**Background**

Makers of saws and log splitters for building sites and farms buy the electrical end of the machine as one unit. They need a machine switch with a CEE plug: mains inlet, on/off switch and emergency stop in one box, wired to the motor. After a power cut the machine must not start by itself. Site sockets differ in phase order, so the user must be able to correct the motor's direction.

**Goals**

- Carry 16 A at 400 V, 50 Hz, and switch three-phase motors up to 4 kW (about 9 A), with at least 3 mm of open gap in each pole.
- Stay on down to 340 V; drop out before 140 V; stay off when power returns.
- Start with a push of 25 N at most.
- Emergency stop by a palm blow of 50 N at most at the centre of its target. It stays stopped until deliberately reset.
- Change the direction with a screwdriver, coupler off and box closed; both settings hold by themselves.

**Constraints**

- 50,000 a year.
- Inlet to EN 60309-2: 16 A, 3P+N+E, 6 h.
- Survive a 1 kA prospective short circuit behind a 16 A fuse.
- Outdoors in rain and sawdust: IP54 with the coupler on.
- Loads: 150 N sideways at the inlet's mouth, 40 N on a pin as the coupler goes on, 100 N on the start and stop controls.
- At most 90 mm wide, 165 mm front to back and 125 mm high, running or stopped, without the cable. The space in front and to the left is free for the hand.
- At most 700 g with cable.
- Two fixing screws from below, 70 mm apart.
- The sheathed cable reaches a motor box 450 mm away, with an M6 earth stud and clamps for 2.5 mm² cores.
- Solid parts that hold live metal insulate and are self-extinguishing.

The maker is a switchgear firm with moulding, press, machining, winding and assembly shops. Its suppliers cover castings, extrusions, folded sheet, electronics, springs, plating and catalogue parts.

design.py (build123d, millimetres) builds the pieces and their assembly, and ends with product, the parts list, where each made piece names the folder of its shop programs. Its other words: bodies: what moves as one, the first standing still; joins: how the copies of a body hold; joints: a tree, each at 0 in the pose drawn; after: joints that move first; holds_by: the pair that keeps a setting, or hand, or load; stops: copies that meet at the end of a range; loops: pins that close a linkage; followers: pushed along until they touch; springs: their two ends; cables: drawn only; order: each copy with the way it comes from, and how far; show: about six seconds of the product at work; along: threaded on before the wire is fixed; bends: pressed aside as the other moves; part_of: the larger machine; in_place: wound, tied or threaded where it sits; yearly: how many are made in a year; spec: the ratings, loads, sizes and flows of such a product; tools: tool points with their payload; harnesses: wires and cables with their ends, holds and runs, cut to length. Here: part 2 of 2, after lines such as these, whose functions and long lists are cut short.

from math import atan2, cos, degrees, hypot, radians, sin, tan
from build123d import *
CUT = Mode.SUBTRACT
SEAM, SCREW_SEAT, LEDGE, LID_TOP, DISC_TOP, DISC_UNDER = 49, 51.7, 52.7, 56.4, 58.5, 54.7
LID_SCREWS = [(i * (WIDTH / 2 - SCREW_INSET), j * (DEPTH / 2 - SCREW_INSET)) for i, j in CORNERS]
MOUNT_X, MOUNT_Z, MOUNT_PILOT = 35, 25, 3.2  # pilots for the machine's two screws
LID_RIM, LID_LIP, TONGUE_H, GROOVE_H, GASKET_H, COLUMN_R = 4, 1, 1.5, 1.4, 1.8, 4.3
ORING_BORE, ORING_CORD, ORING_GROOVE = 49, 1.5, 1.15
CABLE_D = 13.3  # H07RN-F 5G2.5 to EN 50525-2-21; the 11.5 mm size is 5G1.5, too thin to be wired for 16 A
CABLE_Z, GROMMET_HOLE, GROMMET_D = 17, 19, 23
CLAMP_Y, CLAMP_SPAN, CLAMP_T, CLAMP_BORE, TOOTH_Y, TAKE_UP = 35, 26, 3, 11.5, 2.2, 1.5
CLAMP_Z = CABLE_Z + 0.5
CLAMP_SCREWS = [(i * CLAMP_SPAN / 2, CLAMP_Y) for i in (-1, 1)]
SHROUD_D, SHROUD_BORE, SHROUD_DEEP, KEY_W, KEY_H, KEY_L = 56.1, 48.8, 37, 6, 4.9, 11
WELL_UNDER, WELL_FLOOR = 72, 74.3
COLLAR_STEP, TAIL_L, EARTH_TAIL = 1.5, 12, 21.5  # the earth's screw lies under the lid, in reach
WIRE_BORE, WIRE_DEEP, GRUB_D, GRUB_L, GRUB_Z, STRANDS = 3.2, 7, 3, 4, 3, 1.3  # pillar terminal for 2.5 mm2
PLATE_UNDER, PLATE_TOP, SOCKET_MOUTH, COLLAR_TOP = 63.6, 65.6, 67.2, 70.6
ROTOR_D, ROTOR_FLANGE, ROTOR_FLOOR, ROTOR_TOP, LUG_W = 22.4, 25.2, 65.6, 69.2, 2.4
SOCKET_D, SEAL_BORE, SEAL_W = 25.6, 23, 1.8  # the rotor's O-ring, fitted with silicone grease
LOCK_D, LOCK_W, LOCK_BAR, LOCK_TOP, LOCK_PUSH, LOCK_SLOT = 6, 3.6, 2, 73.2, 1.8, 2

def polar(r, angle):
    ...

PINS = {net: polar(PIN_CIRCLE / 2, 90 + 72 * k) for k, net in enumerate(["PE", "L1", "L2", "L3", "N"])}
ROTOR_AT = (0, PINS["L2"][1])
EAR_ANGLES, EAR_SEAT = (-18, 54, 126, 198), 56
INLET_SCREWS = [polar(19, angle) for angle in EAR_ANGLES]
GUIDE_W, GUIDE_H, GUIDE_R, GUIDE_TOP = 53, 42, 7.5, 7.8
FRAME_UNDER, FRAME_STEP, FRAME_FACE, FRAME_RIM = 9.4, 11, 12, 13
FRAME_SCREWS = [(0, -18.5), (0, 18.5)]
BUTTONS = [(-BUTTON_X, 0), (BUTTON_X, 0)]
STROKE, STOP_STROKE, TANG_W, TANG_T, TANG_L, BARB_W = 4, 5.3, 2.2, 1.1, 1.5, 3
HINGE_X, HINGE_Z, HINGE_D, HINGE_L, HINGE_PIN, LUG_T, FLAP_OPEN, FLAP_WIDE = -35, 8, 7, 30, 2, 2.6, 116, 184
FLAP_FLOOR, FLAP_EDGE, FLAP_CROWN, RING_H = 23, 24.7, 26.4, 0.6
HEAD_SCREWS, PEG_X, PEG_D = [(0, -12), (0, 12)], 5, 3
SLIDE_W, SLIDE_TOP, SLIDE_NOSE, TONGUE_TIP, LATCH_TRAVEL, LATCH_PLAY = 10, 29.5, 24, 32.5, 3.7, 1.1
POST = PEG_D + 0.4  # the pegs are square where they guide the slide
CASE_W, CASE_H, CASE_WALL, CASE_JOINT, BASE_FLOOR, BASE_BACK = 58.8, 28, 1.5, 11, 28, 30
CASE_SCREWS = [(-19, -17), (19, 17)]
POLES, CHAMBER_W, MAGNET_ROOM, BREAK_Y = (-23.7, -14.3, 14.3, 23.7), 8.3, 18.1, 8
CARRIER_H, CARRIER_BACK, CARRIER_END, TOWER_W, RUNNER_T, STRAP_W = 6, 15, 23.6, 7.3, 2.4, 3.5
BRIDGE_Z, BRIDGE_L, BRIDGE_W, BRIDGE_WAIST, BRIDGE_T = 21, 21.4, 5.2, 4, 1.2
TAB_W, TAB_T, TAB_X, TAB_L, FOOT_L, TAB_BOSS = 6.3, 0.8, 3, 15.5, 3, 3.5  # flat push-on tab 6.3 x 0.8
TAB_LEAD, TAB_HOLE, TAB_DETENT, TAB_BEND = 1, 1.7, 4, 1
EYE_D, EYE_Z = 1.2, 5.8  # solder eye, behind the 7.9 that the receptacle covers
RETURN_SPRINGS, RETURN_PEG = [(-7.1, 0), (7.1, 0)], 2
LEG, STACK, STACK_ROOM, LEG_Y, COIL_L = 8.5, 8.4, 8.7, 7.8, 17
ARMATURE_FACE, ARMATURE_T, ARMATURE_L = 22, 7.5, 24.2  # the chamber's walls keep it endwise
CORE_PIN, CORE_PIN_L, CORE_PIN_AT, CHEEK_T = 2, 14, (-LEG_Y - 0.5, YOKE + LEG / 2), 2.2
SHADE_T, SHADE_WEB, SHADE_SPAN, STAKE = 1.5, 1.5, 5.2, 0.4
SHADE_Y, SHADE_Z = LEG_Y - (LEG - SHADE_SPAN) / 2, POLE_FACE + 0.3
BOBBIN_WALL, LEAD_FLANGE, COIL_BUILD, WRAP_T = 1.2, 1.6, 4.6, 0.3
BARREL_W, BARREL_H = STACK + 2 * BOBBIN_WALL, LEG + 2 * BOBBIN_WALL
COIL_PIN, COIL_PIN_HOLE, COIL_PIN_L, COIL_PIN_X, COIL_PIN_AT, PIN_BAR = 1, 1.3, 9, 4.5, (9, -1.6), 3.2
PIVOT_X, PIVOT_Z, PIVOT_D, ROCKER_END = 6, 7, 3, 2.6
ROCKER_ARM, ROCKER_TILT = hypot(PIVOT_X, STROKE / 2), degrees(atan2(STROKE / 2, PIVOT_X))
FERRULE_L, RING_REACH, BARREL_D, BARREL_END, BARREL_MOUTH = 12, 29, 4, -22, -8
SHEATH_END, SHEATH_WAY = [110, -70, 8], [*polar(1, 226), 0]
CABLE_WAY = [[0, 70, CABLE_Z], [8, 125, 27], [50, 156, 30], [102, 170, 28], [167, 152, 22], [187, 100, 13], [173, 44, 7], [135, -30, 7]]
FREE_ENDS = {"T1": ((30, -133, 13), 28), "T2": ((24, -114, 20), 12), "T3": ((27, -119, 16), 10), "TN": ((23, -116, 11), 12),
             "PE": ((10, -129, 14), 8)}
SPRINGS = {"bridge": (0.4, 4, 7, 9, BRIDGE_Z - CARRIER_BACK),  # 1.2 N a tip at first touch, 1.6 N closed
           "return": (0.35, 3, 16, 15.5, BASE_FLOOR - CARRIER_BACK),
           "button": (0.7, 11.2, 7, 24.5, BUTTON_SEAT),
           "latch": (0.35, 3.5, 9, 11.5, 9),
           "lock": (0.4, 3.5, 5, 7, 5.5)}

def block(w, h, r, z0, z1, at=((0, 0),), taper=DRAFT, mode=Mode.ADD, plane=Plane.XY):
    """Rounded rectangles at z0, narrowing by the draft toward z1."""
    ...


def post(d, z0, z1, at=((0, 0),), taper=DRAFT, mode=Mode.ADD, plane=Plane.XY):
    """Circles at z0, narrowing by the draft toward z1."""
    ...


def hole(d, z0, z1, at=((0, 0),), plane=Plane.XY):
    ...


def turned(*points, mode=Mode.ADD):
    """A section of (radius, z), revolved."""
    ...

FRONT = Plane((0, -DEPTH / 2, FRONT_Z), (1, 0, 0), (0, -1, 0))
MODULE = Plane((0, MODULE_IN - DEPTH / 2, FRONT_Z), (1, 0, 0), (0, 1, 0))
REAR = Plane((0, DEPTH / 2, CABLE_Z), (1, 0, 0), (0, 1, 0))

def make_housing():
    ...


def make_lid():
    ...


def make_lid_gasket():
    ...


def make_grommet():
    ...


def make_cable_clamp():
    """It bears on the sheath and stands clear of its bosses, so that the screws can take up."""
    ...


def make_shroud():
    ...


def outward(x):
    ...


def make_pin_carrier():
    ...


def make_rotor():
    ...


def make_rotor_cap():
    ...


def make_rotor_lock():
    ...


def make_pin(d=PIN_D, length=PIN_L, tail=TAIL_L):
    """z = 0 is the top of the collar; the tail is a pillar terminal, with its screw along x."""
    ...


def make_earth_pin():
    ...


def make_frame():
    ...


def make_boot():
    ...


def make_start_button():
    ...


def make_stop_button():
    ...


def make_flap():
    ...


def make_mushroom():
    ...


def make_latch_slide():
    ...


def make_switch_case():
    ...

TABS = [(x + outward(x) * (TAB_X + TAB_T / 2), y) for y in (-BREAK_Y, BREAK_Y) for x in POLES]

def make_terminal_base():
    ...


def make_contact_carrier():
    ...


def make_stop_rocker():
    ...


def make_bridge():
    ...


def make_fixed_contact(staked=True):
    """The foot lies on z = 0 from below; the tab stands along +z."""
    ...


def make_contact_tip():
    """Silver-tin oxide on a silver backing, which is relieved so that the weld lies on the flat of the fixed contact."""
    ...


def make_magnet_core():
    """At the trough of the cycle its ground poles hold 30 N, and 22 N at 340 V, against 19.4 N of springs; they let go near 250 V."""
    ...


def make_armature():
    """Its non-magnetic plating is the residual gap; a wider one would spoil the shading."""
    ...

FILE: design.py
def make_shading_ring(staked=True):
    with BuildPart() as ring:
        block(STACK_ROOM + 2 * SHADE_WEB, SHADE_SPAN + 2 * SHADE_WEB, 0.6, 0, SHADE_T, taper=0)
        block(STACK_ROOM, SHADE_SPAN + 0.1, 0, 0, SHADE_T, taper=0, mode=CUT)
        if staked:  # a punch, struck straight into the slot with the yoke on the anvil, spreads it into the undercut
            block(4, STAKE, 0, 0.5, SHADE_T, [(0, (SHADE_SPAN + 0.1 - STAKE) / 2)], 0)
            block(4, 1, 0, 0, STAKE, [(0, (SHADE_SPAN + 1.1) / 2)], 0, CUT)
    return ring.part


def round_barrel(build, z0=LEAD_FLANGE, z1=COIL_L - BOBBIN_WALL, mode=Mode.ADD):
    """The outline of the bobbin's barrel, grown by so much."""
    block(BARREL_W + 2 * build, BARREL_H + 2 * build, 1 + build, z0, z1, taper=0, mode=mode)


def make_bobbin():
    rim = COIL_BUILD + WRAP_T + 0.5
    with BuildPart() as bobbin:
        round_barrel(0)
        for z0, z1 in ((0, LEAD_FLANGE), (COIL_L - BOBBIN_WALL, COIL_L)):
            block(BARREL_W + 2 * rim, BARREL_H + 2 * rim, 2, z0, z1, taper=0)
        block(STACK + 0.7, LEG + 0.7, 0, COIL_L, 0, mode=CUT)
        # the winding's ends lie in this groove, clear of the layers, on their way to the pins
        block(3 * BARREL_W, 1, 0, LEAD_FLANGE - 0.6, LEAD_FLANGE, [(0, BARREL_H / 2 + 0.5)], 0, CUT)
        block(2 * COIL_PIN_X + 7, PIN_BAR, 0, 0, -PIN_BAR, [(0, COIL_PIN_AT[0])])
        for i in (-1, 1):
            hole(COIL_PIN_HOLE, i * COIL_PIN_X, i * BARREL_W, [COIL_PIN_AT], Plane.YZ)
    return bobbin.part


def make_coil():
    """22,000 turns of 0.04 mm enamelled wire; fewer would hold harder, and stiffen the emergency stop."""
    with BuildPart() as coil:
        round_barrel(COIL_BUILD)
        round_barrel(0, mode=CUT)
    return coil.part


def make_coil_wrap():
    with BuildPart() as wrap:
        round_barrel(COIL_BUILD + WRAP_T)
        round_barrel(COIL_BUILD, mode=CUT)
    return wrap.part


def make_coil_pin():
    """Its corners bite into the bobbin's round hole, and key the wrapped wire."""
    with BuildPart() as pin:
        block(COIL_PIN, COIL_PIN, 0, 0, COIL_PIN_L, taper=0)
    return pin.part


def make_spring(kind):
    wire, outer, _, _, fitted = SPRINGS[kind]
    with BuildPart() as spring:
        post(outer, 0, fitted, taper=0)
        hole(outer - 2 * wire, 0, fitted)
    return spring.part


def make_screw(d, length):
    """Pan-head tapping screw with a cross recess."""
    r, head, high = d / 2, 0.95 * d, 0.83 * d
    with BuildPart() as screw:
        turned((0, -length), (0.1 * d, -length), (r, 0.8 * d - length), (r, 0), (head, 0), (head, high), (0, high))
        fillet(screw.edges().sort_by(Axis.Z)[-1], 0.45 * d)
        block(1.1 * d, 0.3 * d, 0, high, high / 2, taper=10, mode=CUT)
        block(0.3 * d, 1.1 * d, 0, high, high / 2, taper=10, mode=CUT)
    return screw.part


def make_terminal_screw():
    with BuildPart() as screw:
        post(GRUB_D, 0, -GRUB_L, taper=0)
        chamfer(screw.edges().sort_by(Axis.Z)[0], 0.35)
        with BuildSketch() as socket:
            RegularPolygon(GRUB_D / 4, 6, major_radius=False)
        extrude(socket.sketch, -1.5, mode=CUT)
    return screw.part


def make_straight_pin(d, length):
    with BuildPart() as pin:
        post(d, 0, length, taper=0)
        chamfer(pin.edges().filter_by(GeomType.CIRCLE), 0.2)
    return pin.part


def make_ferrule():
    """Its mouth is at z = 0, and the core leaves along +z."""
    with BuildPart() as ferrule:
        turned((1.1, -FERRULE_L), (1.3, -FERRULE_L), (1.3, -1), (1.7, 0), (1.5, 0), (1.1, -1))
    return ferrule.part


def make_ring_terminal():
    with BuildPart() as terminal:
        with BuildSketch(Plane.XZ):
            with Locations((0, -RING_REACH)):
                Circle(4.8)
                Rectangle(3.6, 9, align=(Align.CENTER, Align.MIN))
                Circle(3.2, mode=CUT)  # for an M6 earth stud
        extrude(amount=0.4, both=True)
        post(BARREL_D, BARREL_END, BARREL_MOUTH, taper=0)
        hole(2.4, BARREL_END + 1.5, BARREL_MOUTH)
    return terminal.part


def make_terminal_sleeve():
    with BuildPart() as sleeve:
        turned((BARREL_D / 2, BARREL_END), (3.1, BARREL_END), (3.1, BARREL_MOUTH), (2.6, BARREL_MOUTH + 2), (2.6, 0), (BARREL_D / 2, 0))
    return sleeve.part


def make_o_ring(bore, cord):
    with BuildPart() as ring:
        Torus((bore + cord) / 2, cord / 2)
    return ring.part


AT_FRONT, AT_MODULE = FRONT.location, MODULE.location
AT_FLAP = AT_FRONT * Pos(HINGE_X, 0, HINGE_Z) * Rot(0, -FLAP_OPEN, 0) * Pos(-HINGE_X, 0, -HINGE_Z)
FLIP, ALONG_X = Rot(180, 0, 0), Rot(0, 90, 0)
BREAKS = [(x, y) for y in (-BREAK_Y, BREAK_Y) for x in POLES]
LATCH_SEAT = (PEG_X + POST / 2, 0, (FLAP_EDGE + SLIDE_TOP) / 2)
AT_END = {net: Pos(*at) * Rot(0, 0, 90 + heading) * Rot(90, 0, 0) for net, (at, heading) in FREE_ENDS.items()}
AT_PIN = {net: Pos(x, y, COLLAR_TOP) * Rot(0, 0, 90 if net == "PE" else 180 * (x < 0)) for net, (x, y) in PINS.items()}
AT_MOUTH = {net: place * Pos(0, 0, -EARTH_TAIL if net == "PE" else -TAIL_L) for net, place in AT_PIN.items()}
AT_BOBBIN = AT_MODULE * Pos(0, LEG_Y, BASE_BACK)

if __name__ == "__main__":
    pin, bridge, contact, tip, ring = make_pin(), make_bridge(), make_fixed_contact(), make_contact_tip(), make_shading_ring()
    spring = {kind: make_spring(kind) for kind in SPRINGS}
    lid_screw, frame_screw, inlet_screw = make_screw(3.5, 13), make_screw(2.9, 22), make_screw(2.9, 16)
    clamp_screw, short_screw, ferrule = make_screw(2.9, 13), make_screw(2.9, 9.5), make_ferrule()
    terminal_screw, coil_pin = make_terminal_screw(), make_coil_pin()
    assembly = Compound(children=[
        Location() * make_housing(),  # Housing-1
        Location() * make_lid(),  # Lid-1
        Pos(0, 0, SEAM + GROOVE_H - GASKET_H) * make_lid_gasket(),  # Lid gasket-1
        *[Pos(*at, SCREW_SEAT) * lid_screw for at in LID_SCREWS],  # Lid screw
        REAR.location * make_grommet(),  # Grommet-1
        Pos(0, CLAMP_Y, CABLE_Z) * make_cable_clamp(),  # Cable clamp-1
        *[Pos(*at, CLAMP_Z + CLAMP_T) * clamp_screw for at in CLAMP_SCREWS],  # Clamp screw
        Location() * make_shroud(),  # Shroud-1
        Pos(0, 0, DISC_TOP - ORING_GROOVE / 2) * make_o_ring(ORING_BORE, ORING_CORD),  # Inlet O-ring-1
        Location() * make_pin_carrier(),  # Pin carrier-1
        *[Pos(*at, EAR_SEAT) * FLIP * inlet_screw for at in INLET_SCREWS],  # Inlet screw
        AT_PIN["PE"] * make_earth_pin(),  # Earth pin-1
        *[AT_PIN[net] * pin for net in ("L1", "L2", "L3", "N")],  # Pin
        *[at * Pos(STRANDS - WIRE_BORE / 2 + GRUB_L, 0, GRUB_Z) * ALONG_X * terminal_screw for at in AT_MOUTH.values()],  # Terminal screw
        Pos(*ROTOR_AT) * make_rotor(),  # Rotor-1
        Pos(*ROTOR_AT, ROTOR_TOP - SEAL_W / 2) * make_o_ring(SEAL_BORE, ORING_CORD),  # Rotor O-ring-1
        Pos(*ROTOR_AT) * make_rotor_cap(),  # Rotor cap-1
        Pos(*ROTOR_AT) * make_rotor_lock(),  # Rotor lock-1
        Pos(*ROTOR_AT, ROTOR_FLOOR) * spring["lock"],  # Lock spring-1
        AT_FRONT * make_frame(),  # Frame-1
        *[AT_FRONT * Pos(*at, FRAME_FACE) * frame_screw for at in FRAME_SCREWS],  # Frame screw
        AT_FRONT * make_boot(),  # Boot-1
        AT_FRONT * Pos(*BUTTONS[0]) * make_start_button(),  # Start button-1
        AT_FRONT * Pos(*BUTTONS[1]) * make_stop_button(),  # Stop button-1
        AT_FRONT * Pos(*BUTTONS[1]) * spring["button"],  # Button spring-1
        AT_FRONT * Pos(HINGE_X, HINGE_L / 2, HINGE_Z) * Rot(90, 0, 0) * make_straight_pin(HINGE_PIN, HINGE_L),  # Hinge pin-1
        AT_FLAP * make_flap(),  # Flap-1
        AT_FLAP * make_mushroom(),  # Mushroom-1
        *[AT_FLAP * Pos(*at, FLAP_EDGE - 0.2) * FLIP * short_screw for at in HEAD_SCREWS],  # Mushroom screw
        AT_FLAP * make_latch_slide(),  # Latch slide-1
        AT_FLAP * Pos(*LATCH_SEAT) * ALONG_X * spring["latch"],  # Latch spring-1
        AT_MODULE * make_switch_case(),  # Switch case-1
        AT_MODULE * make_terminal_base(),  # Terminal base-1
        *[AT_MODULE * Pos(*at, CASE_JOINT + 2) * short_screw for at in CASE_SCREWS],  # Case screw
        AT_MODULE * make_contact_carrier(),  # Contact carrier-1
        AT_MODULE * Pos(PIVOT_X, 0, PIVOT_Z) * Rot(0, -ROCKER_TILT, 0) * make_stop_rocker(),  # Stop rocker-1
        *[AT_MODULE * Pos(x, 0, BRIDGE_Z) * bridge for x in POLES],  # Bridge
        *[AT_MODULE * Pos(*at, BRIDGE_Z + BRIDGE_T) * tip for at in BREAKS],  # Contact tip
        *[AT_MODULE * Pos(*at, BASE_FLOOR - TAB_T) * FLIP * tip for at in BREAKS],  # Contact tip
        *[AT_MODULE * Pos(x, y, BASE_FLOOR) * Rot(0, 0, 180 * (x < 0)) * contact for x, y in BREAKS],  # Fixed contact
        *[AT_MODULE * Pos(x, 0, CARRIER_BACK) * spring["bridge"] for x in POLES],  # Bridge spring
        *[AT_MODULE * Pos(*at, CARRIER_BACK) * spring["return"] for at in RETURN_SPRINGS],  # Return spring
        AT_MODULE * Pos(0, 0, ARMATURE_FACE) * make_armature(),  # Armature-1
        AT_MODULE * make_magnet_core(),  # Magnet core-1
        AT_MODULE * Pos(-CORE_PIN_L / 2, *CORE_PIN_AT) * ALONG_X * make_straight_pin(CORE_PIN, CORE_PIN_L),  # Core pin-1
        *[AT_MODULE * Pos(0, j * SHADE_Y, SHADE_Z) * Rot(0, 0, 180 * (j < 0)) * ring for j in (-1, 1)],  # Shading ring
        AT_BOBBIN * make_bobbin(),  # Bobbin-1
        *[AT_BOBBIN * Pos(i * COIL_PIN_X, *COIL_PIN_AT) * Rot(0, i * 90, 0) * coil_pin for i in (-1, 1)],  # Coil pin
        AT_BOBBIN * make_coil(),  # Coil-1
        AT_BOBBIN * make_coil_wrap(),  # Coil wrap-1
        *[AT_END[net] * ferrule for net in FREE_ENDS if net != "PE"],  # Ferrule
        AT_END["PE"] * make_ring_terminal(),  # Ring terminal-1
        AT_END["PE"] * make_terminal_sleeve(),  # Terminal sleeve-1
    ])


def point(place, *xyz):
    return [round(v, 2) for v in (place * Pos(*xyz)).position]


def copies(name, count):
    return [f"{name}-{k}" for k in range(1, count + 1)]


def made(name, material, finish, **more):
    return {name: {"folder": name.lower().replace(" ", "_"), "material": material, "finish": finish, **more}}


def put(what, way, travel=40):
    return {"put": [what] if isinstance(what, str) else what, "from": way, "travel": travel}


def seated(copy, kind, fixed, moving, place):
    return {"copy": copy, "from": [fixed, point(place, 0, 0, 0)], "to": [moving, point(place, 0, 0, SPRINGS[kind][4])]}


UP, DOWN, FORE, AFT, LEFT, RIGHT = [0, 0, 1], [0, 0, -1], [0, -1, 0], [0, 1, 0], [-1, 0, 0], [1, 0, 0]
FLAP_OUT, FLAP_IN, TO_HINGE = ([*polar(1, angle - FLAP_OPEN), 0] for angle in (-90, 90, 180))
BLACK, YELLOW, RED, GREEN, GREY = "#14161c plastic", "#f0b400 plastic", "#c8141e plastic", "#0c8a30 plastic", "light grey plastic"

# Wiring: the inlet feeds the upper tabs, the motor cable leaves the lower ones, the coil lies across T2 and T3
AMPS, WIRE, LEAD = 16, "2.5 mm2 flex", "2.5 mm2 silicone"
LINES, LOADS, COLOURS = ["L1", "L2", "L3", "N"], ["T1", "T2", "T3", "TN"], ["brown", "black", "grey", "blue"]
CURRENTS = [AMPS, AMPS, AMPS, 0]
CORES = [*zip(LOADS, COLOURS, CURRENTS), ("PE", "green-yellow", 0)]


def terminal(net):
    """The bared end reaches up the bore, under the screw."""
    return {"on": f"Terminal screw-{list(PINS).index(net) + 1}", "by": "screw",
            "at": point(AT_MOUTH[net], 0, 0, GRUB_Z + GRUB_D / 2), "out": DOWN}


def tab(k):
    return {"on": f"Fixed contact-{k + 1}", "by": f"spade {TAB_W}", "at": point(AT_MODULE, *TABS[k], BASE_FLOOR + TAB_L - TAB_DETENT),
            "out": AFT, "row": UP}


def free_end(net):
    heading = FREE_ENDS[net][1]
    copy, inside = ("Ring terminal-1", BARREL_MOUTH) if net == "PE" else (f"Ferrule-{LOADS.index(net) + 1}", 0)
    return {"on": copy, "drawn": copy, "by": "ring M6" if net == "PE" else "ferrule", "at": point(AT_END[net], 0, 0, inside),
            "out": [*polar(1, heading), 0]}


def inlet_lead(k, length, *way):
    net = LINES[k]
    return {"name": f"Lead {net}", "after": "Terminal screw-5", "ends": {"pin": terminal(net), "tab": tab(k)},
            "runs": [["pin", length, *[[outward(POLES[k]) * x, y, z] for x, y, z in way], "tab"]],
            "wires": [[net, "pin.1", "tab.1", f"{LEAD} {COLOURS[k]}", CURRENTS[k]]]}


def coil_lead(k):
    net, side, (x, y) = LOADS[k], outward(POLES[k]), TABS[k + 4]
    return {"name": f"Coil lead {net}", "after": "Case screw-2",
            "ends": {"coil": {"on": f"Coil pin-{k}", "by": "solder", "out": AFT,
                              "at": point(AT_BOBBIN * Pos(0, *COIL_PIN_AT), side * (COIL_PIN_X + COIL_PIN_L - 1), 0, COIL_PIN / 2)},
                     "tab": {"on": f"Fixed contact-{k + 5}", "by": "solder", "out": [-side, 0, 0],
                             "at": point(AT_MODULE, x - side * TAB_T / 2, y, BASE_FLOOR + EYE_Z)}},
            "runs": [["coil", 14, "tab"]], "wires": [[net, "coil.1", "tab.1", "AWG26 PTFE 600 V red", 0.004]]}


def winding_end(side):
    """The winding's own wire, skeined, from the groove of the bobbin to its pin, where it is wrapped and soldered."""
    edge, groove = BARREL_W / 2 + COIL_BUILD, (BARREL_H / 2 + 0.5, LEAD_FLANGE - 0.15)
    return {"d": 0.3, "finish": "copper",
            "through": [["box", point(AT_BOBBIN, side * (edge - 1), *groove), [side, 0, 0]],
                        ["box", point(AT_BOBBIN, side * (edge + 1.4), groove[0] + 1, 0.4), FORE],
                        ["box", point(AT_BOBBIN * Pos(0, *COIL_PIN_AT), side * (edge + 1), -COIL_PIN / 2, 0), DOWN]]}


MOTOR_CABLE = {
    "name": "Motor cable", "after": "Ring terminal-1",
    "ends": {"in": {"by": "strip", "at": [0, CLAMP_Y - 5.5, CABLE_Z], "along": FORE},
             "out": {"by": "strip", "at": SHEATH_END, "along": SHEATH_WAY},
             "PE": terminal("PE"),
             **{net: tab(k + 4) for k, net in enumerate(LOADS)},
             **{f"{net} end": free_end(net) for net in FREE_ENDS}},
    "holds": {"clamp": {"by": "Cable clamp-1", "at": [0, CLAMP_Y, CABLE_Z], "along": AFT, "after": "Cable clamp-1"}},
    "runs": [["in", 5, "clamp", 525, *CABLE_WAY, "out"],
             # the earth core is the longest, so it is the last to come taut when the lid is lifted or the cable pulled
             ["in", 110, [16, 18, 27], [30, 25, 26], [22, 37, 28], [8, 34, 33], [0, 22, 38], "PE"],
             *[["in", length, net] for net, length in zip(LOADS, (47, 39, 39, 47))],
             *[["out", length, f"{net} end"] for net, length in zip(FREE_ENDS, (103, 99, 98, 100, 125))]],
    "cables": [{"kind": "5x2.5 rubber cable H07RN-F", "d": CABLE_D, "from": "in", "to": "out", "amps": AMPS}],
    "wires": [[net, f"{strip}.{net}", f"{net}{end}.1", f"{WIRE} {colour}", amps]
              for net, colour, amps in CORES for strip, end in (("in", ""), ("out", " end"))],
}

product = {
    "name": "Machine switch with CEE inlet",
    "yearly": 50000,
    "part_of": "saw or log splitter",
    "pieces": {
        **made("Housing", "PC-ABS V0", BLACK),
        **made("Lid", "PC-ABS V0", BLACK),
        **made("Lid gasket", "rubber EPDM", "black rubber"),
        **made("Grommet", "rubber EPDM", "black rubber"),
        **made("Cable clamp", "PA6-GF30 V0", GREY),
        **made("Shroud", "PA6 V0", RED),
        **made("Pin carrier", "PA6 V0", GREY),
        **made("Pin", "brass C360", "nickel"),
        **made("Earth pin", "brass C360", "nickel"),
        **made("Rotor", "PA6 V0", GREY),
        **made("Rotor cap", "PA6 V0", GREY),
        **made("Rotor lock", "PA6-GF30 V0", BLACK),
        **made("Frame", "PA6 V0", YELLOW),
        **made("Boot", "silicone", "clear", flexible=True),
        **made("Start button", "PA6 V0", GREEN),
        **made("Stop button", "PA6 V0", RED),
        **made("Flap", "PA6 V0", YELLOW),
        **made("Mushroom", "ABS V0", RED),
        **made("Latch slide", "acetal (POM)", RED),
        **made("Switch case", "PA6-GF30 V0", GREY),
        **made("Terminal base", "PA6-GF30 V0", GREY),
        **made("Contact carrier", "PBT-GF30 V0", BLACK),
        **made("Stop rocker", "PA6-GF30 V0", "white plastic"),
        **made("Bridge", "copper ETP", "copper"),
        **made("Contact tip", "silver contact AgSnO2", "silver"),
        **made("Fixed contact", "brass C260", "tin", set=True),
        **made("Armature", "electrical steel M270-35A", "steel"),
        **made("Magnet core", "electrical steel M270-35A", "steel"),
        **made("Shading ring", "copper ETP", "copper", set=True),
        **made("Bobbin", "PA6-GF30 V0", "white plastic"),
        **made("Coil", "copper winding", "copper"),
        **made("Coil wrap", "insulation winding", YELLOW),
        **made("Coil pin", "brass C260", "tin"),
        **made("Bridge spring", "spring steel", "steel"),
        **made("Return spring", "spring steel", "steel"),
        **made("Button spring", "spring steel", "steel"),
        **made("Latch spring", "spring steel", "steel"),
        **made("Lock spring", "stainless steel 304", "steel"),  # it lies on the wet side of the rotor's seal
        "Terminal screw": {"bought": f"ISO4026 M{GRUB_D}x{GRUB_L}"},
        "Lid screw": {"bought": "TAPPING 3.5x13"},
        "Frame screw": {"bought": "TAPPING 2.9x22"},
        "Inlet screw": {"bought": "TAPPING 2.9x16"},
        "Clamp screw": {"bought": "TAPPING 2.9x13"},
        "Mushroom screw": {"bought": "TAPPING 2.9x9.5"},
        "Case screw": {"bought": "TAPPING 2.9x9.5"},
        "Ferrule": {"bought": "wire end ferrule DIN 46228-1, 2.5 mm2 x 12", "material": "brass", "finish": "brass", "grams": 0.15},
        "Ring terminal": {"bought": "crimp ring terminal M6, 2.5 mm2, with sleeve", "material": "brass", "finish": "brass", "grams": 1.3},
        "Terminal sleeve": {"bought": "crimp ring terminal M6, 2.5 mm2, with sleeve", "material": "pvc", "finish": "clear", "grams": 0.4},
        "Hinge pin": {"bought": f"grooved pin {HINGE_PIN} x {HINGE_L}, ISO 8740", "material": "steel", "finish": "zinc steel", "grams": 0.7},
        "Core pin": {"bought": f"grooved pin {CORE_PIN} x {CORE_PIN_L}, ISO 8740", "material": "steel", "finish": "zinc steel", "grams": 0.3},
        "Inlet O-ring": {"bought": f"ORING {ORING_BORE}x{ORING_CORD}"},
        "Rotor O-ring": {"bought": f"ORING {SEAL_BORE}x{ORING_CORD}"},
    },
    "bodies": {
        "box": ["Housing-1"],
        "flap": ["Flap-1", "Mushroom-1", *copies("Mushroom screw", 2), "Latch spring-1"],
        "latch": ["Latch slide-1"],
        "stop": ["Stop button-1"],
        "carrier": ["Contact carrier-1", "Start button-1", "Armature-1", *copies("Bridge spring", 4)],  # the armature floats 0.2
        "rocker": ["Stop rocker-1"],
        **{f"bridge {k}": [f"Bridge-{k}", f"Contact tip-{k}", f"Contact tip-{k + 4}"] for k in range(1, 5)},
        "rotor": ["Rotor-1", "Rotor cap-1", "Rotor O-ring-1", "Pin-2", "Pin-3", "Terminal screw-3", "Terminal screw-4", "Lock spring-1"],
        "lock": ["Rotor lock-1"],
    },
    "joins": [
        ["Hinge pin-1", "Frame-1", "press"],
        ["Grommet-1", "Housing-1", "snap"],
        *[[pin, seat, "press"] for pin in ("Earth pin-1", "Pin-1", "Pin-4") for seat in ("Pin carrier-1", "Shroud-1")],
        *[[pin, half, "press"] for pin in ("Pin-2", "Pin-3") for half in ("Rotor-1", "Rotor cap-1")],
        *[[f"Contact tip-{k + 1}", f"Bridge-{k % 4 + 1}", "weld"] for k in range(8)],
        *[[f"Contact tip-{k + 8}", f"Fixed contact-{k}", "weld"] for k in range(1, 9)],
        *[[contact, "Terminal base-1", "stake"] for contact in copies("Fixed contact", 8)],
        ["Start button-1", "Contact carrier-1", "snap"],  # bevelled behind, to pull off for service
        *[[ring, "Magnet core-1", "stake"] for ring in copies("Shading ring", 2)],
        *[["Core pin-1", piece, "press"] for piece in ("Magnet core-1", "Terminal base-1")],
        *[[pin, "Bobbin-1", "press"] for pin in copies("Coil pin", 2)],
        ["Coil-1", "Bobbin-1", "glue"],  # wound on and varnished
        ["Coil wrap-1", "Coil-1", "glue"],  # adhesive tape
    ],
    "joints": [
        # The latch holds the flap only when shut, and its ramp draws it back as the flap closes
        {"name": "flap", "type": "hinge", "on": "box", "moves": "flap", "at": point(AT_FRONT, HINGE_X, 0, HINGE_Z), "axis": UP,
         "range": [FLAP_OPEN - FLAP_WIDE, FLAP_OPEN], "after": {"latch": LATCH_TRAVEL}, "holds_by": ["Latch slide-1", "Frame-1"]},
        {"name": "latch", "type": "slide", "on": "flap", "moves": "latch", "at": point(AT_FLAP, *LATCH_SEAT), "axis": TO_HINGE,
         "range": [0, LATCH_TRAVEL]},
        {"name": "stop", "type": "slide", "on": "box", "moves": "stop", "at": point(AT_FRONT, *BUTTONS[1], GUIDE_TOP), "axis": AFT,
         "range": [0, STOP_STROKE]},
        # The fed coil holds the carrier in, until the stop button's stem throws the rocker or the supply fails
        {"name": "start", "type": "slide", "on": "box", "moves": "carrier", "at": point(AT_MODULE, 0, 0, CARRIER_BACK), "axis": AFT,
         "range": [0, STROKE]},
        {"name": "rocker", "type": "hinge", "on": "box", "moves": "rocker", "at": point(AT_MODULE, PIVOT_X, 0, PIVOT_Z), "axis": DOWN,
         "range": [0, 2 * ROCKER_TILT]},
        *[{"name": f"wipe {k}", "type": "slide", "on": "carrier", "moves": f"bridge {k}", "at": point(AT_MODULE, x, 0, BRIDGE_Z),
           "axis": FORE, "range": [0, 1]} for k, x in enumerate(POLES, 1)],
        {"name": "reverser", "type": "hinge", "on": "box", "moves": "rotor", "at": [*ROTOR_AT, WELL_UNDER], "axis": UP,
         "range": [0, 180], "after": {"lock": LOCK_PUSH}, "holds_by": ["Rotor lock-1", "Shroud-1"]},
        {"name": "lock", "type": "slide", "on": "rotor", "moves": "lock", "at": [*ROTOR_AT, LOCK_TOP], "axis": DOWN, "range": [0, LOCK_PUSH]},
    ],
    "stops": [
        {"joint": "flap", "at": FLAP_OPEN, "between": ["Flap-1", "Frame-1"]},
        {"joint": "flap", "at": FLAP_OPEN - FLAP_WIDE, "between": ["Flap-1", "Lid-1"]},
        *[{"joint": "latch", "at": at, "between": ["Latch slide-1", "Mushroom-1"]} for at in (0, LATCH_TRAVEL)],
        {"joint": "stop", "at": STOP_STROKE, "between": ["Stop button-1", "Housing-1"]},
        {"joint": "start", "at": 0, "between": ["Contact carrier-1", "Switch case-1"]},
        {"joint": "start", "at": STROKE, "between": ["Armature-1", "Magnet core-1"]},
        *[{"joint": "reverser", "at": at, "between": ["Rotor-1", "Pin carrier-1"]} for at in (0, 180)],
        {"joint": "lock", "at": 0, "between": ["Rotor lock-1", "Rotor cap-1"]},
        {"joint": "lock", "at": LOCK_PUSH, "between": ["Rotor lock-1", "Rotor-1"]},
    ],
    "loops": [{"between": ["carrier", "rocker"], "type": "slot", "at": point(AT_MODULE, 0, 0, PIVOT_Z - STROKE / 2), "axis": UP,
               "along": [1, 0, 0]}],
    "followers": [
        {"joint": "stop", "between": ["Stop button-1", "Flap-1"], "toward": -1},
        *[{"joint": f"wipe {k}", "between": [f"Contact tip-{k}", f"Contact tip-{k + 8}"], "toward": -1} for k in range(1, 5)],
    ],
    "bends": [["Boot-1", copy] for copy in ("Flap-1", "Mushroom-1", "Latch slide-1")],
    "springs": [
        seated("Button spring-1", "button", "box", "stop", AT_FRONT * Pos(*BUTTONS[1])),
        seated("Latch spring-1", "latch", "flap", "latch", AT_FLAP * Pos(*LATCH_SEAT) * ALONG_X),
        seated("Lock spring-1", "lock", "rotor", "lock", Pos(*ROTOR_AT, ROTOR_FLOOR)),
        *[seated(f"Return spring-{k}", "return", "carrier", "box", AT_MODULE * Pos(*at, CARRIER_BACK))
          for k, at in enumerate(RETURN_SPRINGS, 1)],
        *[seated(f"Bridge spring-{k}", "bridge", "carrier", f"bridge {k}", AT_MODULE * Pos(x, 0, CARRIER_BACK))
          for k, x in enumerate(POLES, 1)],
    ],
    "cables": [{"d": 2.2, "finish": "copper",  # the motor cable's own bared strands in their crimps
                "through": [["box", point(AT_END[net], 0, 0, z + BARREL_MOUTH * (net == "PE")), [*polar(1, heading), 0]] for z in (-FERRULE_L, 0)]}
               for net, (_, heading) in FREE_ENDS.items()] + [winding_end(-1), winding_end(1)],
    "harnesses": [
        MOTOR_CABLE,
        *[inlet_lead(k, 85, (13, 14, 47), (16, 32, 47), (26, 36, 42), (29, 24, 36)) for k in (0, 3)],
        *[inlet_lead(k, 100, (7, 2, 44), (7, 22, 44), (8, 35, 42), (17, 35, 36), (18, 22, 35)) for k in (1, 2)],
        *[coil_lead(k) for k in (1, 2)],
    ],
    "order": [
        {"put": ["Housing-1"]},
        *[{"group": f"bridge {k}", "steps": [{"put": [f"Bridge-{k}"]}, put([f"Contact tip-{k}", f"Contact tip-{k + 4}"], AFT)]}
          for k in range(1, 5)],
        {"group": "carrier", "steps": [
            {"put": ["Contact carrier-1"]},
            put("Armature-1", UP),
            *[{"put": [f"@bridge {k}"], "path": [[0, -4.8, 0], [0, 0, 30]]} for k in range(1, 5)],
            put(copies("Bridge spring", 4), UP),
            put("Stop rocker-1", UP)]},
        {"group": "coil", "steps": [
            {"put": ["Bobbin-1"]},
            put("Coil pin-1", LEFT),
            put("Coil pin-2", RIGHT),
            {"put": ["Coil-1"], "in_place": "wound"},
            {"put": ["Coil wrap-1"], "in_place": "wound"}]},
        *[{"group": f"contact {k}", "steps": [{"put": [f"Fixed contact-{k}"]}, put(f"Contact tip-{k + 8}", FORE)]} for k in range(1, 9)],
        {"group": "base", "steps": [
            {"put": ["Magnet core-1"]},
            put("@coil", FORE),
            put("Terminal base-1", FORE, 60),
            put("Core pin-1", RIGHT),
            put(copies("Shading ring", 2), FORE),
            *[put(f"@contact {k}", FORE) for k in range(1, 9)],
            put(copies("Return spring", 2), FORE)]},
        {"group": "module", "steps": [{"put": ["Switch case-1"]}, put("@carrier", AFT), put("@base", AFT), put(copies("Case screw", 2), AFT)]},
        put("Grommet-1", AFT),
        put("@module", UP, 60),
        put("Button spring-1", FORE),
        put(["Start button-1", "Stop button-1"], FORE),
        put("Boot-1", FORE),
        {"group": "flap", "steps": [
            {"put": ["Flap-1"]},
            put("Latch slide-1", FLAP_OUT),
            put("Latch spring-1", FLAP_OUT),
            put("Mushroom-1", FLAP_OUT),
            put(copies("Mushroom screw", 2), FLAP_IN)]},
        put("Frame-1", FORE),
        put(copies("Frame screw", 2), FORE),
        put("@flap", LEFT),
        put("Hinge pin-1", UP),
        put(copies("Ferrule", 4), [-1, -1, 0], 15),  # these and the ring come crimped on the cable
        put(["Ring terminal-1", "Terminal sleeve-1"], LEFT, 15),
        put("Cable clamp-1", UP, 60),
        put(copies("Clamp screw", 2), UP, 60),
        {"group": "rotor", "steps": [
            {"put": ["Rotor-1"]},
            put("Rotor O-ring-1", UP),
            put(["Pin-2", "Pin-3"], UP),
            put("Lock spring-1", UP, 60),
            put("Rotor lock-1", UP, 60),
            put("Rotor cap-1", UP, 60)]},
        {"group": "insert", "steps": [
            {"put": ["Pin carrier-1"]},
            put(["Earth pin-1", "Pin-1", "Pin-4"], UP),
            put("@rotor", UP, 60),
            put(["Terminal screw-2", "Terminal screw-3"], LEFT),
            put(["Terminal screw-4", "Terminal screw-5"], RIGHT)]},
        {"group": "inlet", "steps": [
            {"put": ["Lid-1"]},
            put("Lid gasket-1", DOWN),
            put("Inlet O-ring-1", UP),
            put("@insert", UP),
            put("Shroud-1", UP, 60),
            put(copies("Inlet screw", 4), DOWN),
            {"put": ["Terminal screw-1"], "path": [[0, 8, 0], [0, 0, -20]]}]},
        put("@inlet", UP),
        put(copies("Lid screw", 4), UP),
    ],
    "show": [
        {"move": {"start": STROKE}, "seconds": 0.6},
        {"move": {"flap": FLAP_OPEN - 12}, "seconds": 1.2},
        {"move": {"flap": FLAP_OPEN - 5, "latch": LATCH_TRAVEL}, "seconds": 0.3},
        {"move": {"flap": FLAP_OPEN, "start": 0}, "seconds": 0.2},
        {"move": {"latch": 0}, "seconds": 0.3},
        {"move": {"lock": LOCK_PUSH}, "seconds": 0.3},
        {"move": {"reverser": 180}, "seconds": 1},
        {"move": {"lock": 0}, "seconds": 0.3},
        {"move": {"latch": LATCH_TRAVEL}, "seconds": 0.3},
        {"move": {"flap": 0}, "seconds": 1.2},
        {"move": {"latch": 0}, "seconds": 0.2},
    ],

    "spec": {"volts": 400, "amps": AMPS, "hz": 50, "ka": 1, "watts_lost": 4.5, "cooling": "AN", "ip": 54,
             "grams": 400,  # cable and leads add 185
             "loads": [{"on": "Shroud-1", "newtons": 150, "way": AFT, "at": [0, -SHROUD_D / 2, WELL_FLOOR + SHROUD_DEEP]},
                       *[{"on": pin, "newtons": 40, "way": DOWN} for pin in ("Earth pin-1", "Pin-2")],
                       *[{"joint": joint, "newtons": 100} for joint in ("start", "stop")]],
             "mates": [["Shroud-1", "CEE 16 5 plug"], ["Ring terminal-1", "lug M6"], ["Housing-1", f"holes {2 * MOUNT_X}"]],
             "swap": {"pull": UP, "grip": "Shroud-1", "release": "lid screws", "live": False, "tools": True}},
}
